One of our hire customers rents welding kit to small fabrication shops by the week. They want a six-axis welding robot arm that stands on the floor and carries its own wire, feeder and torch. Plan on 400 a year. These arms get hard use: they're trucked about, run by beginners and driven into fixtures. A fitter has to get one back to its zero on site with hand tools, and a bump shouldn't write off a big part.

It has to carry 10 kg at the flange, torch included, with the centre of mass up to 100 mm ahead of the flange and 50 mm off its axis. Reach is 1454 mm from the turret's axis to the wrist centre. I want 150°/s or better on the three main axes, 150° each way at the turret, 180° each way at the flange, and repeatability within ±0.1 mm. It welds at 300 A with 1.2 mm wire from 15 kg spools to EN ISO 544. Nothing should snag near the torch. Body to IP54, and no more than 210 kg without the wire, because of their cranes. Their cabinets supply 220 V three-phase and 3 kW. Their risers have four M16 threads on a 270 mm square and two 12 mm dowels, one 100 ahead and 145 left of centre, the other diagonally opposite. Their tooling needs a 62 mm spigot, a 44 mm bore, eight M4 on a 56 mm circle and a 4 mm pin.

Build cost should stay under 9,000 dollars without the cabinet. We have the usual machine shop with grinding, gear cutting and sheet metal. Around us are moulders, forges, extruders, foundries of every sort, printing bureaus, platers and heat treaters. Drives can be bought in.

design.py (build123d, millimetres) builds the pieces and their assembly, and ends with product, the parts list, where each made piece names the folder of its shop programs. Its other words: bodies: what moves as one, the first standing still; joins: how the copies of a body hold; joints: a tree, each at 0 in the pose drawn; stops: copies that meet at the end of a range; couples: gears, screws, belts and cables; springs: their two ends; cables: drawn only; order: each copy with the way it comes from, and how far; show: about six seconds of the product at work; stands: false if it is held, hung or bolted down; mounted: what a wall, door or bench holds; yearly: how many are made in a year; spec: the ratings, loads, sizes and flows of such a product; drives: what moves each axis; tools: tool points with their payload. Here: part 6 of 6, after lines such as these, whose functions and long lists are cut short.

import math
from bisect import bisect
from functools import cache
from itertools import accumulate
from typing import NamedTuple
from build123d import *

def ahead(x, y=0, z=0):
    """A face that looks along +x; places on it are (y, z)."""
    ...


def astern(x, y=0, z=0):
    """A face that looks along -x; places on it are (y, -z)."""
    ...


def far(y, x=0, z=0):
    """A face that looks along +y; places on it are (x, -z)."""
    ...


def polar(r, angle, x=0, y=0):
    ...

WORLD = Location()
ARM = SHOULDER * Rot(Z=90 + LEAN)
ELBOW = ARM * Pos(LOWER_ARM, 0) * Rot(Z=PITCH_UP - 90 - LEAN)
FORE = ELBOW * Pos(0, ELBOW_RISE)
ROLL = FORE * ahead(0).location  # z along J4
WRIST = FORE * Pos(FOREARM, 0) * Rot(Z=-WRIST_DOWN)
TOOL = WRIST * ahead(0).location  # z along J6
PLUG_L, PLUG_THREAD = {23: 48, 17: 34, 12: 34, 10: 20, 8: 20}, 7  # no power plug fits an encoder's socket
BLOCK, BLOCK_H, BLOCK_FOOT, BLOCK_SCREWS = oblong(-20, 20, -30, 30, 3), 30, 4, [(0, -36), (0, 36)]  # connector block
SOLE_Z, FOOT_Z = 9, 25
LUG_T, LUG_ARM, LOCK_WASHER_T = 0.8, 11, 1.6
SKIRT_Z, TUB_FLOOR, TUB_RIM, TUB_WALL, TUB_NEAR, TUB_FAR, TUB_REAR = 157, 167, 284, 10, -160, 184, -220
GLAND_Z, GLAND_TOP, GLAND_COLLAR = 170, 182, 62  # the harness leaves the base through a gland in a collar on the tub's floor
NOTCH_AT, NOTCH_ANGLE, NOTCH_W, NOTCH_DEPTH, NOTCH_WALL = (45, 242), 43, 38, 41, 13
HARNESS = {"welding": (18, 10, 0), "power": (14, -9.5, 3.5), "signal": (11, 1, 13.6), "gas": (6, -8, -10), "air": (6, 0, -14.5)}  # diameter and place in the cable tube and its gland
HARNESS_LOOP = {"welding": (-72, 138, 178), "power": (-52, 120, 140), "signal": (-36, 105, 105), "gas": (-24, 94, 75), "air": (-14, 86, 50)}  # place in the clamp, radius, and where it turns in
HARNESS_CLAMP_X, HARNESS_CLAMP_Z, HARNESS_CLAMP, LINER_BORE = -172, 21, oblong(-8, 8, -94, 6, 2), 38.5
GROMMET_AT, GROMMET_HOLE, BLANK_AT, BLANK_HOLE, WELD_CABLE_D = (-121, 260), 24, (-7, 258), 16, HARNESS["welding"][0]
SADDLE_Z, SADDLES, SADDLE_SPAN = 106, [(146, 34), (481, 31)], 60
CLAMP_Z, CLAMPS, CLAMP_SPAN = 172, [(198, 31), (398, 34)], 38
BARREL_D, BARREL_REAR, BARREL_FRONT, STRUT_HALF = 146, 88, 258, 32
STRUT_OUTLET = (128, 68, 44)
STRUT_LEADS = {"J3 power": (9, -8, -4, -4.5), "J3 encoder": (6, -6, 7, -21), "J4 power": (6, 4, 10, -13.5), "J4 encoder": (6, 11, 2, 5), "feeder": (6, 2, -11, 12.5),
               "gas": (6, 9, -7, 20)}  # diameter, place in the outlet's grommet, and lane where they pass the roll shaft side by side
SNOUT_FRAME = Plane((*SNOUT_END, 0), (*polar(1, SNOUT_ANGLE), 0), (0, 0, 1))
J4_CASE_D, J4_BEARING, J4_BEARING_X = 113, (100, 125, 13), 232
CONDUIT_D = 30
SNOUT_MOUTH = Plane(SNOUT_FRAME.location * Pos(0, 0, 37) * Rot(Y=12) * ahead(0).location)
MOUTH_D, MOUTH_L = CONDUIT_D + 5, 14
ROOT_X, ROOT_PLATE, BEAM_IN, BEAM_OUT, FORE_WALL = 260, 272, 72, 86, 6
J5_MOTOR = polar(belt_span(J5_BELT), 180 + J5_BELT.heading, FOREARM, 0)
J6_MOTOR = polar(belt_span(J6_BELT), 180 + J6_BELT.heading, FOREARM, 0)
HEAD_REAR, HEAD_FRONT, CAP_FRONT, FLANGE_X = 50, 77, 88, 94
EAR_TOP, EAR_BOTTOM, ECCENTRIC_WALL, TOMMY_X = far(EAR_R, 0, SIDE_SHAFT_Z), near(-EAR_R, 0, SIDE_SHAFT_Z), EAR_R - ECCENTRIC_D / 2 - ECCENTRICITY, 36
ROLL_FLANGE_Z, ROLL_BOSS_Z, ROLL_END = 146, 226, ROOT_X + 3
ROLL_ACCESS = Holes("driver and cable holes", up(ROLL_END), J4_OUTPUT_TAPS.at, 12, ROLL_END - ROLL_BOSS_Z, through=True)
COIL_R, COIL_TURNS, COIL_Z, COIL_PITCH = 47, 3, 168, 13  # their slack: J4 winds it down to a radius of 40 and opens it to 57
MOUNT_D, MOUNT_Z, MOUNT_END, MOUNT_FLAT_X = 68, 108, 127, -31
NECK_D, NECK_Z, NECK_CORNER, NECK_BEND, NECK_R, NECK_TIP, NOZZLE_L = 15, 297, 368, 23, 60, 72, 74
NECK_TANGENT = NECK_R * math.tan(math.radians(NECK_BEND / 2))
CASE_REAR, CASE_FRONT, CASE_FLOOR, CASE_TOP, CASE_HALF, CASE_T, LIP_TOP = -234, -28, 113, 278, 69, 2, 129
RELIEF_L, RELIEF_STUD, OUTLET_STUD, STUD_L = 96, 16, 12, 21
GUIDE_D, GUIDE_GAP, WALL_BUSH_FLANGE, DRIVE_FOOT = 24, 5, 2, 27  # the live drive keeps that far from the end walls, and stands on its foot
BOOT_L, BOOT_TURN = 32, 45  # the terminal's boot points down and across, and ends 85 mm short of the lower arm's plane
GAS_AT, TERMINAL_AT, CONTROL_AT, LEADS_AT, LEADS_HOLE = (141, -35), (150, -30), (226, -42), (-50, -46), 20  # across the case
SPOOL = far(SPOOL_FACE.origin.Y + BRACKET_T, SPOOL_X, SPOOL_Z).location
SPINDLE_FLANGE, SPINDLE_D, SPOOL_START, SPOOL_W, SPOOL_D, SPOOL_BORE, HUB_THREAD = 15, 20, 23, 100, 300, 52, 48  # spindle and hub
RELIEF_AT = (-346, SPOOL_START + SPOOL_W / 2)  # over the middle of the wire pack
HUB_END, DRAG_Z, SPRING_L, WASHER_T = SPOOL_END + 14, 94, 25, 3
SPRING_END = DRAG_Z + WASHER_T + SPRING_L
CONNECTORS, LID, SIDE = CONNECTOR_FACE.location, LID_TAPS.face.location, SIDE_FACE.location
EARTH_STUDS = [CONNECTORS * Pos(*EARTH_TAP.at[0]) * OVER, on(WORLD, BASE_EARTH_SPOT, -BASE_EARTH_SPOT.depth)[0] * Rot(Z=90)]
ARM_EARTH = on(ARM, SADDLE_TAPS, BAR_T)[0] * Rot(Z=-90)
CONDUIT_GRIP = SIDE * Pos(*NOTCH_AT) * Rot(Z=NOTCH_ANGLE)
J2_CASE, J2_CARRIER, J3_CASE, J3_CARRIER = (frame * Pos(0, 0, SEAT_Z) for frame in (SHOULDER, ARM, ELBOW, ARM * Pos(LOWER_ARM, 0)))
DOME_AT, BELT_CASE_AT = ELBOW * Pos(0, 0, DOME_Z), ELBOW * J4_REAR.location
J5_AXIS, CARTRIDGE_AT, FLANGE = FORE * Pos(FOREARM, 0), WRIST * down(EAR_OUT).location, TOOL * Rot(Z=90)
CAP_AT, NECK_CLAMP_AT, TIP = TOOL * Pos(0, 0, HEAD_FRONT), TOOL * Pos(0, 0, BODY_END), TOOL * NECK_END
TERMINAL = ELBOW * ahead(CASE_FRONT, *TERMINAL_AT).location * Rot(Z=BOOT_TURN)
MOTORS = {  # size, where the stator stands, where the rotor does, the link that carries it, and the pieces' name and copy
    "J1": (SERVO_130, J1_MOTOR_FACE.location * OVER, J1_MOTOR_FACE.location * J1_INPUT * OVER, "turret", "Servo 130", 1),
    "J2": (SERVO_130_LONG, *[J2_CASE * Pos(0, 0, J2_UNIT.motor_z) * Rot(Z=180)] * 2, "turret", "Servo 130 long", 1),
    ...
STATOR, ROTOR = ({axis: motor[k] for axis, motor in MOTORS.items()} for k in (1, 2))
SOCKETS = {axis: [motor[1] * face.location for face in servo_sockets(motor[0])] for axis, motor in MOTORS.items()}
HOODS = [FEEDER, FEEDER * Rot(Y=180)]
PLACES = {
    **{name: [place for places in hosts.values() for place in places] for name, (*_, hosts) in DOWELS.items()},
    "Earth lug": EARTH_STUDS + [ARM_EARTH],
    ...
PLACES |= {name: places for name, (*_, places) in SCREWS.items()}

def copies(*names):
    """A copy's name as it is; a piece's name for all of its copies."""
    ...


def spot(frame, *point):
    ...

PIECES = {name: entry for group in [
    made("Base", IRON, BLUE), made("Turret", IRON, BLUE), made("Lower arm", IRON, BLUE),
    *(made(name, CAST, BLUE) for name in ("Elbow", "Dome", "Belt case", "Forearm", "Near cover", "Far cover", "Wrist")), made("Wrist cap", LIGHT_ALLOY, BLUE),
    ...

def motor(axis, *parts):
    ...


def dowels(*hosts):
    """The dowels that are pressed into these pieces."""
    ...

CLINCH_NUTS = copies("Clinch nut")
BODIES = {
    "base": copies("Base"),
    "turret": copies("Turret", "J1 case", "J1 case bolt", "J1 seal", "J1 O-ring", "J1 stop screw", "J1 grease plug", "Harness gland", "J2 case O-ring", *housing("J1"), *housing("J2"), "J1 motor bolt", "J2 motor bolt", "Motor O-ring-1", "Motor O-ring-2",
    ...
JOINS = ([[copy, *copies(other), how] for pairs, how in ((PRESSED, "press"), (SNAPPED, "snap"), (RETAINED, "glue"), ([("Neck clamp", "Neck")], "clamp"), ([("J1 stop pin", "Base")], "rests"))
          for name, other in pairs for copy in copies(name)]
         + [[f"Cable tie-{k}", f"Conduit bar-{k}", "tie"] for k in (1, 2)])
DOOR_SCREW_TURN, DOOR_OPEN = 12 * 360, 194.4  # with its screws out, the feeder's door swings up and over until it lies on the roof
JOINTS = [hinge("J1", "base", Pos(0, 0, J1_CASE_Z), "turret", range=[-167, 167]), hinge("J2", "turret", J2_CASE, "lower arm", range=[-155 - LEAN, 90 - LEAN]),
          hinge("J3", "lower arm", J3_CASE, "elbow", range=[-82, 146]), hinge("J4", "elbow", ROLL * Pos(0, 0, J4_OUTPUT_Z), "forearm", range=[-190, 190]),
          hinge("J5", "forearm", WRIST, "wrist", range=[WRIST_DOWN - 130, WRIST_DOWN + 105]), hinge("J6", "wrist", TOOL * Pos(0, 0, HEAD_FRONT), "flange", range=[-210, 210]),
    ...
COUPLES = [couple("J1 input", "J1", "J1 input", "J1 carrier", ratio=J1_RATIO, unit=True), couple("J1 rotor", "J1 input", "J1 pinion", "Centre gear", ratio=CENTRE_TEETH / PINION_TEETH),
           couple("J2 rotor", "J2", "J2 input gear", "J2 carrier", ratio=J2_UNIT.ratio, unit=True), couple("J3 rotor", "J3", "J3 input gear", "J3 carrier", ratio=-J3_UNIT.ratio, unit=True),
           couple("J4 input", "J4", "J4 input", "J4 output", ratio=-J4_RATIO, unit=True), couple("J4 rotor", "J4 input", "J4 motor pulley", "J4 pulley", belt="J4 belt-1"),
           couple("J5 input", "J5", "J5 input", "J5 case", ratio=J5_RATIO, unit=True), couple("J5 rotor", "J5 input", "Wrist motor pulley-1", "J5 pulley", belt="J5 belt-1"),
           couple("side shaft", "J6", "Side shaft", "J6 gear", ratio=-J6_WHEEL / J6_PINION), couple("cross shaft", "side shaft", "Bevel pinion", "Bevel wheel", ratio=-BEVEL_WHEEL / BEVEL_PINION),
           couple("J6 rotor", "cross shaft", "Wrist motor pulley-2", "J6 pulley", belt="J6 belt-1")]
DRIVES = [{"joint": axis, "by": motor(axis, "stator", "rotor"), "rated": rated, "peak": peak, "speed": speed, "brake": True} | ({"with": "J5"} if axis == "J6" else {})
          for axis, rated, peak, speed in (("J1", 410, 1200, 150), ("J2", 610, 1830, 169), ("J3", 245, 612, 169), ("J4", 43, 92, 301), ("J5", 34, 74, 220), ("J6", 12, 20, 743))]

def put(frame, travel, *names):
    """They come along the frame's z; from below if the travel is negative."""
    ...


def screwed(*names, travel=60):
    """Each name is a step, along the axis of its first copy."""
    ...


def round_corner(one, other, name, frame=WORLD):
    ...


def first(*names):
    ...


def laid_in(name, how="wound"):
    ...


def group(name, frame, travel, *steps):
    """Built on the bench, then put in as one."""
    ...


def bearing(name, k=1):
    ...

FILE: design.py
def reducer(axis, frame, travel):
    return group(f"{axis} reducer", frame, travel, first(f"{axis} case", f"{axis} carrier"), put(frame, -50, f"{axis} case O-ring"), put(frame, -30, *dowels(f"{axis} case")), put(frame, 30, *dowels(f"{axis} carrier")))


def arm_motor(axis, k, frame):
    """Its input gear is keyed on before it goes into the reducer."""
    return [put(frame, -200, f"Motor O-ring-{k + 1}"), *group(f"{axis} motor", frame, -250, first(*motor(axis)), put(frame, 60, f"{axis} input gear"), *screwed(f"Input gear screw-{k}", travel=90)),
            *screwed(f"{axis} motor bolt", travel=200), *screwed(f"Small grease plug-{k}", travel=200)]


def earth_stud(k):
    return [put(EARTH_STUDS[k - 1], 40, f"{name}-{k}") for name in ("Earth lug", "Earth lock washer", "Earth nut")]


def wrist_motor(axis, k):
    return [*group(f"{axis} motor", STATOR[axis], 200, first(*motor(axis)), put(STATOR[axis], 40, f"Motor plate-{k}"), *screwed(f"{axis} motor screw", travel=130),
                   put(STATOR[axis], 40, f"Wrist motor pulley-{k}"), *screwed(f"Pulley set screw-{k + 1}")), *screwed(f"{axis} plate screw")]


ABOVE = ELBOW * far(0).location
ORDER = [
    first("Base"), put(WORLD, 120, "J1 stop pin"), put(WORLD, 40, "J1 buffer"), put(WORLD, 120, "Grease O-ring"), *screwed("Base grease plug", "Base earth screw"), *earth_stud(2),
    *group("battery", WORLD, 50, first("Battery lid"), put(WORLD, -20, "Standoff"), *screwed("Standoff screw"), put(WORLD, -30, "Battery board"), *screwed("Board screw")), *screwed("Lid screw"),

    *group("turret", WORLD, 250, first("Turret"), put(WORLD, -80, "J1 seal"), put(WORLD, -30, "J1 O-ring"),
           *group("J1 reducer", WORLD, -120, first("J1 case", "J1 carrier", "J1 input"), put(WORLD, 40, "Centre gear"), *screwed("Centre gear screw"), put(WORLD, -30, "Tube O-ring"),
                  put(WORLD, -150, "Cable tube"), *screwed("Cable tube screw"), put(WORLD, 140, "Harness sleeve"), put(WORLD, 30, *dowels("J1 case")), put(WORLD, -30, *dowels("J1 carrier"))),
           *screwed("J1 case bolt", "J1 stop screw"), *screwed("J1 grease plug")),
    *screwed("J1 carrier bolt", travel=80), put(WORLD, 420, "Harness gland"), put(WORLD, 150, "Motor O-ring-1"),
    *group("J1 motor", WORLD, 420, first(*motor("J1")), put(WORLD, -60, "J1 pinion"), *screwed("Pinion set screw")), *screwed("J1 motor bolt", travel=200),
    round_corner((15, 0, 0), (0, 0, 300), "Power plug-1"), round_corner((15, 0, 0), (0, 0, 300), "Signal plug-1"),
    *reducer("J2", J2_CASE, 200), *screwed("J2 case bolt"), *arm_motor("J2", 1, J2_CASE),
    *group("lower arm", ARM, 150, first("Lower arm"), put(ARM, -60, "J2 O-ring", "J3 O-ring"), put(ARM, -40, "J2 buffer")), *screwed("J2 arm washer", "J2 arm bolt", travel=100),
    *group("elbow", ELBOW, -200, first("Elbow"), *reducer("J3", ELBOW, 120), *screwed("J3 case bolt"), *arm_motor("J3", 2, ELBOW), put(ELBOW, 60, "Stop sleeve"), *screwed("J3 stop bolt"), put(ELBOW, -40, "Elbow grommet"),
           *group("J4 reducer", ROLL, -100, first("J4 case", "J4 output", "J4 input"), put(ROLL, 60, *dowels("J4 case"))), *screwed("J4 case screw"), put(ROLL, -40, "J4 pulley"), *screwed("J4 pulley screw"),
           *group("roll shaft", ROLL, 160, first("Roll shaft"), *(put(ROLL, way, pin) for way, pin in zip((-30, 30), dowels("Roll shaft")))),
           *screwed("Roll shaft screw", travel=160), put(ROLL, 60, "Lead sleeve"), put(ROLL, 60, *bearing("J4 bearing")), put(ROLL, 40, "J4 seal"),
           put(ROLL, 200, *motor("J4")), *screwed("J4 motor screw", travel=180), put(ROLL, -40, "J4 motor nut"), put(ROLL, -40, "J4 motor pulley"), *screwed("Pulley set screw-1", travel=20), laid_in("J4 belt"),
           put(ROLL, -80, "Belt case"), *screwed("Belt case screw", "Signal socket"), put(ROLL, -120, "Guide sleeve"), *screwed("Sleeve screw")),
    *screwed("J3 arm washer", "J3 arm bolt", "Grease plug", travel=100),
    *group("forearm", ROLL, 60, first("Forearm"), put(FORE, -30, *bearing("J5 bearing"))), *screwed("Forearm washer", "Forearm screw", travel=460),
    *group("wrist", TOOL, 200, first("Wrist"), put(TOOL, 60, "J6 rear seal"),
           *group("side shaft", TOOL, -110, first("Side shaft"), put(TOOL, -50, *bearing("Side bearing", 2)), put(TOOL, -50, "Eccentric"), put(TOOL, -30, *bearing("Side bearing", 1)), put(TOOL, -30, "Wheel shim"),
                  put(TOOL, -30, "Bevel wheel")), put(TOOL, -30, "Sealing cap"),
           *group("tool flange", TOOL, 70, first("Tool flange"), put(TOOL, 30, *dowels("Tool flange")), put(TOOL, -50, *bearing("J6 bearing")), put(FLANGE * Rot(Y=90), 30, "J6 key"), put(TOOL, -40, "J6 gear"), put(TOOL, -20, "Flange nut")),
           put(TOOL, 30, "Cap shim"), *group("wrist cap", TOOL, 40, first("Wrist cap"), put(TOOL, 30, "J6 front seal")), *screwed("Wrist cap screw", "Wrist outlet plug"),
           put(WRIST, 60, "J5 case", "J5 output", "J5 input"), *screwed("J5 case screw")),
    put(WRIST, 40, "J5 bush", "Pull dowel"), *screwed("J5 output washer", "J5 output screw"),
    *group("cartridge", WRIST, -60, first("Cross shaft"), put(WRIST, 40, *bearing("Cross bearing", 2)), put(WRIST, 50, "Cartridge"), put(WRIST, 30, *bearing("Cross bearing", 1)),
           put(WRIST, 30, "Pinion shim"), put(WRIST, 30, "Bevel pinion"), put(WRIST, -30, "Cross seal")), *screwed("Cartridge screw"),
    *screwed("Eccentric screw", "Small grease plug-3", travel=30), put(WRIST * EAR_TOP.location, 30, "Port plug"),
    put(WRIST, 60, "J5 shaft"), put(WRIST, 40, "J5 pulley"), put(WRIST, -40, "J6 pulley"), *screwed("Pulley set screw-4", "Pulley set screw-5", travel=30),
    *wrist_motor("J5", 1), *wrist_motor("J6", 2), put(FORE, -60, "Wrist power plug-1", "Small plug-1"), put(FORE, 60, "Wrist power plug-2", "Small plug-2"), laid_in("J5 belt"), laid_in("J6 belt"),
    put(FORE, 60, "Near cover"), put(FORE, -60, "Far cover"), *screwed("Near cover screw", "Far cover screw"),
    put(WORLD, 160, "Connector block-1"), *screwed("Turret block screw", travel=160),
    *screwed(*copies("Power plug")[1:], *copies("Signal plug")[1:], travel=25), put(SOCKETS["J4"][0], 25, "J4 power plug"),
    *group("dome", ELBOW, 100, first("Dome"), put(DOME_AT * SNOUT_MOUTH.location, -30, "Conduit grommet"), put(ELBOW, -70, "Connector block-2"), *screwed("Dome block screw", travel=70)), *screwed("Dome screw", travel=80),
    put(ARM, 90, "Conduit bar"), put(ARM, 90, "Earth lug-3"), *screwed("Conduit bar screw", travel=90), laid_in("Cable tie", "tied"), put(ARM, 40, "Cable saddle"), *screwed("Saddle screw"),
    put(SIDE, 50, "Conduit grip"), *group("side cover", SIDE, 40, first("Side cover"), put(SIDE, 30, "Side grommet", "Blanking plug")), put(WORLD, 60, "Top cover"), *screwed("Side cover screw", "Top cover screw"),
    *group("connector plate", CONNECTORS, 60, first("Connector plate"), put(CONNECTORS, 40, "Base socket", "Base signal socket", "Weld inlet", "Gas nipple-1", "Gas nipple-2"), *screwed("Socket screw", "Earth screw"),
           put(CONNECTORS, -40, "Nipple nut", "Panel nut-1"), *earth_stud(1)), *screwed("Connector plate screw"),
    *group("floor", WORLD, -40, first("Floor plate"), put(WORLD, 30, "Harness clamp"), *screwed("Harness clamp screw")), *screwed("Floor screw"),
    *group("feeder", ROLL, -120, first("Feeder tray"), *(round_corner((0, 0, 20), (0, 180, 0), nut, ELBOW) for nut in CLINCH_NUTS[6:8]), put(ABOVE, -30, "Feeder grommet"), put(ABOVE, 180, "Wire drive", "Drive foot"),
           put(ROLL, -40, "Inlet bush"), put(ROLL, -40, "Strain relief-1"), put(ROLL, 40, "Outlet bush"), put(ROLL, 40, "Wire outlet"),
           put(ABOVE, 180, "Gas valve"), *screwed("Valve screw"), put(ROLL, -40, "Gas nipple-3"), put(ROLL, 40, "Weld terminal"), round_corner((-16, 0, 0), (0, 180, 0), "Panel nut-2", ELBOW),
           put(ABOVE, -40, "Feeder pad"), put(ABOVE, -40, "Feeder bracket"), *(round_corner((0, -10, 0), (0, 0, -80), name, ELBOW) for name in ("Feeder bush", "Feeder washer")),
           round_corner((0, -37, 0), (0, 0, -80), "Feeder bolt", ELBOW), put(ROLL, -40, "Control socket"), round_corner((12, 0, 0), (0, 180, 0), "Panel nut-4", ELBOW),
           put(ABOVE, 60, "Tie rod"), *screwed(*copies("Tie rod screw")),
           *group("hood", ABOVE, 180, first("Feeder hood-1"), put(HOODS[0], -20, *CLINCH_NUTS[:2]), put(ABOVE, -20, *CLINCH_NUTS[2:6])),
           *group("door", ABOVE, 180, first("Feeder hood-2"), put(ABOVE, -20, *CLINCH_NUTS[8:])),
           *(put(ABOVE, 60, f"Hinge-{k}", f"Door leaf-{k}") for k in (1, 2)), *screwed("Hinge screw", "Hood screw", "Door screw")),
    *screwed("Feeder bracket screw"),
    put(SPOOL, 60, "Spool bracket"), *screwed("Spool bracket bolt"), put(SPOOL, 40, "Spindle flange"), put(SPOOL, 40, "Spindle"), *screwed("Spindle screw", "Strain relief-2", "Panel nut-3", travel=30),
    *group("spool hub", SPOOL, 160, first("Spool hub"), put(SPOOL, 30, "Drive pin")),
    *(put(SPOOL, 160, name) for name in ("Drag washer", "Drag spring", "Large washer-1", "Spindle nut-1", "Wire spool", "Hub nut", "Large washer-2", "Spool guard", "Large washer-3", "Spindle nut-2")),
    *group("insulator", TOOL, 30, first("Insulator"), put(TOOL, 30, *dowels("Insulator"))), *screwed("Insulator screw"), put(TOOL, 30, "Torch mount"), *screwed("Mount screw"),
    *group("torch bracket", TOOL * astern(0).location, 40, first("Torch bracket"), put(TOOL * ahead(0).location, 20, *dowels("Torch bracket"))), *screwed("Torch bracket screw"),
    {"group": "sensor", "steps": [first("Shock sensor", "Sensor liner", "Sensor core"), put(TOOL, -40, "Cable end", "Cable sheath"), put(TOOL, 40, "Neck O-ring")]},
    round_corner((4.5, 0, 0), (0, 0, 120), "Shock sensor", TOOL) | {"put": ["@sensor"]}, *screwed("Sensor screw"), put(TOOL, 120, "Torch sleeve"), *screwed("Torch sleeve screw"),
    {"group": "neck", "steps": [first("Neck conductor"), laid_in("Neck sleeve", "threaded"), first("Neck") | {"along": "Neck conductor-1"}]},
    *group("torch neck", TOOL, 60, first("Torch body"), put(TOOL, -20, *dowels("Torch body")), put(TOOL, 60, "Coupling nut"), put(TOOL, 40, "Neck clamp"), put(TOOL, 120) | {"put": ["@neck"]},
           *screwed("Neck pin", "Neck clamp screw")),
    put(TIP, 30, "Diffuser"), put(TIP, 60, "Nozzle insulator"), put(TIP, 30, "Contact tip"), put(TIP, 90, "Nozzle")]


def cable(d, finish, *runs):
    """runs: (body, frame, points in that frame); the cable passes each point along the arc through its neighbours."""
    stops = [(body_name, (frame * Pos(*point)).position) for body_name, frame, points in runs for point in points]
    chords = [b - a for (_, a), (_, b) in zip(stops, stops[1:])]
    ways = [chords[0], *(a / a.length ** 2 + b / b.length ** 2 for a, b in zip(chords, chords[1:])), chords[-1]]
    return {"d": d, "finish": finish, "through": [[name, [round(c, 1) for c in point], [round(c, 3) for c in way.normalized()]] for (name, point), way in zip(stops, ways)]}


def into_plug(axis, k):
    end = PLUG_L[MOTORS[axis][0].plugs[k]]
    return MOTORS[axis][3], SOCKETS[axis][k], [(0, 0, end + 2), (0, 0, end)]


def round_the_base(name):
    """Through the clamp, nearly once round the floor of the base, and up through the cable tube of J1: 0.6 to 1 m of each line takes that joint's twist."""
    (d, x, y), (lane, radius, inward) = HARNESS[name], HARNESS_LOOP[name]
    r, floor = 3.1 * d, SOLE_Z + 1 + d / 2
    leaves = inward + 360 - math.degrees(math.asin(r / (radius - r)))  # where it leaves the loop
    joins = 200 + 0.32 * radius
    loop = [(*polar(radius, joins + (leaves - joins) * k / 8), floor) for k in range(9)]
    turn_in = [(*polar(r, leaves + (inward + 450 - leaves) * k / 3, *polar(radius - r, leaves)), floor) for k in (1, 2)]
    rise = [(*polar(r * (1 - math.sin(math.radians(a))), inward, x, y), floor + r * (1 - math.cos(math.radians(a)))) for a in (0, 45, 90)]
    return ("base", WORLD, [(HARNESS_CLAMP_X - 9, lane, HARNESS_CLAMP_Z), (HARNESS_CLAMP_X + 9, lane, HARNESS_CLAMP_Z), (-112, lane - 12, floor), *loop, *turn_in, *rise, (x, y, 120)])


def through_the_gland(name):
    return "turret", WORLD, [(*HARNESS[name][1:], z) for z in (GLAND_Z, GLAND_TOP + 3, GLAND_TOP + 6)]


def over_to_block(name, to_x, to_y):
    """From the gland over to the top of the turret's connector block."""
    _, x, y = HARNESS[name]
    r = math.hypot(to_x - x, to_y - y) / 2
    return ("turret", WORLD, [(x + (to_x - x) * (1 - math.cos(a)) / 2, y + (to_y - y) * (1 - math.cos(a)) / 2, TUB_FLOOR + BLOCK_H + 0.85 * r * math.sin(a)) for a in (k * math.pi / 6 for k in range(1, 7))])


def down_the_strut(name):
    """From the dome's connector block, side by side past the coil on the roll shaft, through the hollow strut and out of its grommet."""
    _, du, dv, lane = STRUT_LEADS[name]
    x, y, way, wall = STRUT_OUTLET[0] + du, STRUT_OUTLET[1] + dv, 48, 9 - STRUT_HALF
    r = 40 - polar(du, way)[0] - polar(dv, way)[1]  # the leads keep their places through the bend
    bend = [(*polar(r * (1 - math.cos(math.radians(a))), way, x, y), wall + r * math.sin(math.radians(a))) for a in (36, 18, 0)]
    return "elbow", ELBOW, [(166 + lane, 172, 94), (170 + lane, 162, 64), (174 + lane, 141, 37), (171 + 1.1 * lane, 131 - lane / 10, 25), *bend, (x, y, wall - 3), (x, y, -STRUT_HALF - 4), (x, y, -STRUT_HALF - 7)]


def round_the_roll_shaft(dx, dy):
    """A loose coil, 1 m of lead, takes the turn of J4; then through the shaft's boss into the forearm."""
    coil = [(*polar(COIL_R + dx, -a), COIL_Z + dy + COIL_PITCH * a / 360) for a in range(0, 360 * COIL_TURNS - 45, 45)]
    return (("elbow", ROLL, [(-8 + dx, 94, COIL_Z + dy), (2 + dx, 70 + dx / 2, COIL_Z + dy), (31 + dx, 39 + dx, COIL_Z + dy), *coil[:len(coil) // 2]]),
            ("forearm", ROLL, [*coil[len(coil) // 2:], (*polar(COIL_R + dx - 2, 45), COIL_Z + COIL_PITCH * COIL_TURNS + dy), (40 + dx, 7 + dy, ROLL_BOSS_Z - 12 + dy)]),
            ("forearm", ROLL * Pos(*ROLL_ACCESS.at[0]) * Pos(dx, dy), [(0, 0, z) for z in (ROLL_BOSS_Z + 2, J4_BEARING_X, 250, ROOT_PLATE)]))


def to_wrist_motor(axis, k, side, dx, dy):
    x, y = (J5_MOTOR if axis == "J5" else J6_MOTOR)[0] + 18 * k - 9, (J5_MOTOR if axis == "J5" else J6_MOTOR)[1]
    low = 35 + 2 * dx if axis == "J5" else 40 + dx
    return cable(4, LEAD, *round_the_roll_shaft(dx, dy), ("forearm", FORE, [(285, 41 + dx, side * 9), (291, 41 + dx, side * 36), (294, 41 + dx, side * 62), (309, low, side * 79),
                 *[(x - 14, low, -79)] * (axis == "J5"), (x, y - 14, side * 81), (x, y - 4, side * 77), (x, y, side * 67)]))


# The torch cable is 751 long, 13 more than the way with J5 straight; its slack bows between the beams, which are open above and below.
TORCH_BOW = [(300, 0), (380, 2), (450, 10), (510, 33), (560, 38), (606, 23), (642, -12)]
LEAD, HOSE, EARTH = "black rubber", "#2d62c4 plastic", "#3f9a3a plastic"
# Supplies, all from the cabinet, which is left out; its two-channel stop circuit opens the drives' contactors and the brake supply.
#   220 V 3-phase servo outputs, power socket: J1 6 A, J2 8 A, J3 4 A rated on its 40 A poles and 30 A plugs; J4 2.8 A on 10 A poles and a 14 A plug; J5 and J6 1.1 A on 10 A poles and 5 A plugs;
#     three times that for a second. Each has its own drive with its short-circuit protection, and an earth core that earths its link.
#   Protective earth, power socket: a stud in the connector plate, one in the base casting, and a core in the conduit to a lug on the lower arm.
#   24 V 3 A brake supply, signal socket: one relay output for each of the six brakes, in the motor's power lead.
#   5 V 1 A and an RS-485 pair for each of the six encoders, signal socket; 3.6 V from the battery board keeps their turn counts.
#   24 V 5 A feeder supply, signal socket: feed motor, its encoder and the gas valve; the shock sensor's break contact goes by its own lead and socket to the stop circuit.
#   Welding current, 350 A from the power source: weld inlet, welding cable, feeder terminal, wire drive, torch cable, sensor core, neck conductor; the work is the return.
#   Shielding gas: upper nipple, hose, both connector blocks, valve, wire drive, torch cable, neck, diffuser, nozzle.
#   Both trunks end on the turret's connector block, which feeds J1 and J2 and the conduit to the dome's block, which feeds the rest.
CABLES = [
    cable(HARNESS["power"][0], LEAD, ("base", WORLD, [(-281, -62, 60), (-270, -62, 59), (-226, -57, 40)]), round_the_base("power"), through_the_gland("power"), over_to_block("power", -118, -122)),  # power trunk
    cable(HARNESS["signal"][0], LEAD, ("base", WORLD, [(-281, -6, 62), (-270, -7, 61), (-226, -21, 41)]), round_the_base("signal"), through_the_gland("signal"), over_to_block("signal", -126, -103)),  # signal trunk
    cable(HARNESS["gas"][0], HOSE, ("base", WORLD, [(-283, 55, 95), (-272, 54, 94), (-240, 26, 68), (-208, -12, 34)]), round_the_base("gas"), through_the_gland("gas"), over_to_block("gas", -126, -84)),  # shielding gas
    cable(HARNESS["air"][0], HOSE, ("base", WORLD, [(-283, 55, 60), (-272, 54, 59), (-238, 30, 42), (-206, -4, 25)]), round_the_base("air"), through_the_gland("air"), over_to_block("air", -108, -84)),  # spare air line
    cable(4, EARTH, ("base", WORLD, [(-279, 100, 49), (-270, 99, 48), (-258, 78, 32), (-256, -26, 26), (-268, -56, 42), (-281, -60, 47)])),  # earth
    cable(4, EARTH, ("base", WORLD, [(-279, 100, 49), (-268, 100, 52), (-252, 90, 76), (-246, 81, 104)]), ("base", EARTH_STUDS[1], [(0, -LUG_ARM, 13)])),  # on to the base casting
    cable(3, EARTH, ("lower arm", ARM_EARTH, [(0, -LUG_ARM, 13)]), ("lower arm", ARM, [(134, 5, 129), (127, 12, 138), (116, 24, 139)])),  # from the conduit to the lower arm
    cable(4, "#b02a22 plastic", ("base", WORLD, [(-248, -38, 123), (-249, -36, 114), (-259, -18, 101), (-281, -6, 98)])),  # battery
    cable(WELD_CABLE_D, "#1c1c1c rubber", ("base", WORLD, [(-280, -112, 60), (-271, -111, 59), (-228, -91, 40)]), round_the_base("welding"), through_the_gland("welding"),
          ("turret", WORLD, [(8, -17, 230), (-12, -64, 254), (-62, -100, 260), (-106, -122, 260), (-121, -155, 260), (-121, -165, 260), (-112, -226, 265), (-60, -300, 282), (15, -334, 311)]),
          ("lower arm", WORLD, [(83, -324, 354), (115, -284, 406), (120, -236, 460), (105, -194, 533)]),
          ("lower arm", ARM, [(*CLAMPS[0], 181), (298, 36, 183), (*CLAMPS[1], 181), (490, 30, 180), (585, 28, 174)]),
          ("elbow", ELBOW, [(-19, 58, 156), (-17, 99, 122), (-16, 111, 76), (-16, 112, 32)]), ("elbow", TERMINAL, [(0, BOOT_L + 3, 12), (0, BOOT_L, 12)])),  # welding cable
    cable(CONDUIT_D, "#6b6c62 plastic", ("turret", WORLD, [(-98, -118, 184), (-52, -126, 189), (-2, -139, 207)]), ("turret", CONDUIT_GRIP, [(x, 0, -NOTCH_DEPTH / 2) for x in (-9, 9)]),
          ("turret", WORLD, [(84, -157, 277), (116, -196, 317)]), ("lower arm", WORLD, [(140, -218, 363), (151, -211, 414), (143, -180, 466), (118, -139, 511)]),
          ("lower arm", ARM, [(*SADDLES[0], 124), (230, 37, 128), (318, 40, 130), (410, 36, 127), (*SADDLES[1], 124)]),
          ("lower arm", WORLD, [(-54, -135, 940), (-54, -143, 1010)]), ("elbow", DOME_AT * SNOUT_FRAME.location, [(-58, 0, 64)]),
          ("elbow", DOME_AT * SNOUT_MOUTH.location, [(0, 0, 0), (0, 0, MOUTH_L)]), ("elbow", DOME_AT * SNOUT_FRAME.location, [(50, 0, 31), (85, 0, 33)])),  # harness conduit
    cable(9, LEAD, ("turret", WORLD, [(-98, -92, 180), (-50, -80, 178), (20, -44, 180), (52, -4, 186), (110, 12, 206), (152, 48, 250), (150, 90, 282)]), into_plug("J1", 0)),
    cable(6, LEAD, ("turret", WORLD, [(-98, -82, 188), (-50, -68, 188), (16, -36, 192), (46, 2, 200), (96, 18, 226), (124, 52, 280), (112, 92, 313)]), into_plug("J1", 1)),
    cable(9, LEAD, ("turret", WORLD, [(-122, -73, 186), (-118, -40, 190), (-78, 12, 226), (-16, 24, 292), (12, 46, 344), (25, 98, 390), (34, 142, 422)]), into_plug("J2", 0)),
    cable(6, LEAD, ("turret", WORLD, [(-110, -73, 186), (-106, -44, 190), (-68, 2, 222), (-4, 16, 292), (24, 46, 350), (27, 116, 404), (38, 172, 432), (66, 182, 432)]), into_plug("J2", 1)),
    cable(STRUT_LEADS["J3 power"][0], LEAD, down_the_strut("J3 power"), ("elbow", ELBOW, [(124, 58, -78), (138, 32, -122), (130, 7, -152)]), into_plug("J3", 0)),
    cable(STRUT_LEADS["J3 encoder"][0], LEAD, down_the_strut("J3 encoder"), ("elbow", ELBOW, [(122, 72, -85), (122, 44, -150), (106, 8, -183)]), into_plug("J3", 1)),
    cable(STRUT_LEADS["J4 power"][0], LEAD, down_the_strut("J4 power"), ("elbow", ELBOW, [(137, 79, -70), (160, 86, -101), (182, 108, -110)]), into_plug("J4", 0)),
    cable(STRUT_LEADS["J4 encoder"][0], LEAD, down_the_strut("J4 encoder"), ("elbow", ELBOW, [(147, 70, -72), (182, 77, -104), (210, 106, -110)]), into_plug("J4", 1)),
    to_wrist_motor("J5", 0, -1, 2.2, -2.2), to_wrist_motor("J5", 1, -1, -2.2, -2.2), to_wrist_motor("J6", 0, 1, 2.2, 2.2), to_wrist_motor("J6", 1, 1, -2.2, 2.2),
    cable(4, LEAD, ("elbow", ELBOW, [(148, 198, 94), (144, 206, 80), (126, 226, 66), (104, 230, 63), (88, 230, 63), (76, 231, 66)])),  # signal sockets
    cable(2, LEAD, ("elbow", ELBOW, [(72.5, 229, 66), (72.5, 226, 59.5), (72.5, 217, 56.5), (72.5, 208, 59.5), (72.5, 205, 66)])),  # link to the shock sensor's socket
    cable(STRUT_LEADS["feeder"][0], LEAD, down_the_strut("feeder"), ("elbow", ELBOW, [(120, 58, -60), (90, 62, -70), (20, 68, -60), (-38, 82, -46), (-50, 106, -43), (-50, 118, -43), (-70, 134, -34), (-90, 152, -14), (-94, 156, 6)])),  # feeder
    cable(STRUT_LEADS["gas"][0], HOSE, down_the_strut("gas"), ("elbow", ELBOW, [(127, 64, -66), (92, 70, -78), (20, 76, -68), (-36, 86, -53), (-50, 106, -49.5), (-50, 118, -49.5), (-76, 140, -42), (-140, 141, -35), (-188, 141, -35)])),
    cable(6, HOSE, ("elbow", ELBOW, [(-204, 141, -46), (-198, 145, -56), (-160, 166, -58), (-80, 194, -44), (-58, 200, -24), (-55, 200, -12)])),  # gas valve to torch cable
    cable(4, LEAD, ("elbow", ELBOW, [(-212, 183, -35), (-210, 196, -35), (-200, 218, -24), (-198, 226, -6), (-198, 226, 6)])),  # gas valve's coil
    cable(4, LEAD, ("elbow", ELBOW, [(CASE_REAR + 12, *CONTROL_AT), (-210, 227, -41), (-188, 231, -28), (-180, 232, -6), (-180, 232, 6)])),  # control socket
    cable(8, "copper", ("elbow", ELBOW, [(-44, *TERMINAL_AT), (-50, 151, -30), (-67, 164, -25), (-70, 180, -15), (-68, 190, -6)])),  # welding current to the drive
    cable(9, "#1c1c1c rubber", ("turret", PLACES["Strain relief"][1], [(0, 0, RELIEF_L), (0, 0, RELIEF_L + 5)]),
          ("turret", WORLD, [(-348, 300, 713), (-368, 382, 764), (-426, 556, 792), (-496, 726, 776), (-572, 788, 756), (-668, 781, 745), (-734, 707, 755), (-758, 504, 808)]), ("lower arm", WORLD, [(-724, 312, 856)]),
          ("elbow", WORLD, [(-673, 133, 905), (-614, 64, 938), (-536, 17, 977)]), ("elbow", PLACES["Strain relief"][0], [(0, 0, RELIEF_L + 5), (0, 0, RELIEF_L)])),  # wire conduit: 1.8 m, for 1.56 m between its ends at full reach
    cable(1.2, "copper", ("turret", SPOOL, [(*polar(SPOOL_D / 2 - 12, 188.6), RELIEF_AT[1])]), ("turret", PLACES["Strain relief"][1], [(0, 0, -STUD_L)])),  # welding wire
    cable(10, "#1c1c1c rubber", ("elbow", ROLL, [(0, 0, CASE_FRONT + WALL_BUSH_FLANGE + 36), (0, 0, 60)])),
    cable(24, "#1c1c1c rubber", ("elbow", ROLL, [(0, 0, 60), (0, 0, 240)]), ("forearm", FORE, [(*point, 0) for point in TORCH_BOW]),
          ("wrist", TOOL, [(0, 0, 66), (0, 0, 84)]), ("flange", TOOL, [(0, 0, MOUNT_Z)])),  # torch cable: current, gas and wire; 22 thick, in a second insulating sleeve of 1 mm polyurethane
    cable(3, "bright steel", ("flange", TOOL, [(0, 0, MOUNT_Z), (0, 0, NECK_Z), (0, 0, NECK_CORNER - NECK_TANGENT)]), ("flange", TIP, [(0, 0, NECK_TANGENT - NECK_TIP), (0, 0, 0), (0, 0, 37)])),  # wire liner
    cable(3, LEAD, ("flange", TOOL, [(22, 5, 213), (22, 14, 211), (16, 24, 196), (6, 20, 172), (0, 14, 145), (0, 13.3, MOUNT_END), (0, 14, MOUNT_Z)]), ("wrist", TOOL, [(0, 14, 84), (0, 14, 66)]),
          ("forearm", FORE, [(*point, 14) for point in TORCH_BOW[::-1]]), ("elbow", ROLL, [(0, 15, 240), (0, 16, 70)]),
          ("elbow", ELBOW, [(46, 201, 18), (35, 202, 34), (38, 203, 66), (50, 204, 92), (66, 204, 101), (76, 204, 90), (76, 204, 80)]))]  # shock sensor: beside the torch cable to its socket

HALF_SEAM = [(0, -60, 3, 0, -9, 0), (10, -57, -2, -6, -6, -18), (19, -47, -17, -12, 1, -35), (27, -33, -35, -18, 9, -53), (30, -14, -54, -22, 16, -76), (24, 9, -70, -18, 19, -115)]
SEAM = [dict(zip(MOTORS, pose)) for pose in [(-j1, j2, j3, -j4, j5, -j6) for j1, j2, j3, j4, j5, j6 in HALF_SEAM[:0:-1]] + HALF_SEAM]
SHOW = [{"move": SEAM[0], "seconds": 1.2}, *({"move": pose | {"spool": -12 * k}, "seconds": 0.36, "steady": True} for k, pose in enumerate(SEAM[1:], 1)),
        {"move": dict.fromkeys(MOTORS, 0), "seconds": 1.2}]

product = {
    "name": "Six-axis welding robot",
    "yearly": 400,
    "pieces": PIECES, "bodies": BODIES, "joins": JOINS, "joints": JOINTS, "couples": COUPLES, "drives": DRIVES,
    "springs": [{"copy": "Drag spring-1", "from": ["turret", spot(SPOOL, 0, 0, DRAG_Z + WASHER_T)], "to": ["turret", spot(SPOOL, 0, 0, SPRING_END)]}],
    "stops": [{"joint": "door", "at": DOOR_OPEN, "between": copies("Feeder hood")}],
    "tools": [{"on": "Tool flange-1", "at": spot(TOOL, 0, 0, FLANGE_X), "payload_kg": 10}],
    "cables": CABLES,
    "order": ORDER,
    "show": SHOW,
    "stands": False, "mounted": ["Base-1"],
    "spec": {"grams": 183000, "volts": 220, "watts": 3000, "ip": 54,  # the arm's 171 kg, and an estimated 12 kg of feeder, torch and spool holder
             "flows": [{"of": "argon", "bar": 0.5, "in": spot(TOOL, 0, 0, MOUNT_Z + 3), "out": spot(TIP, 5, 0, NOZZLE_L - 3), "bore": 1.2}]},  # the torch's share of the gas way
}
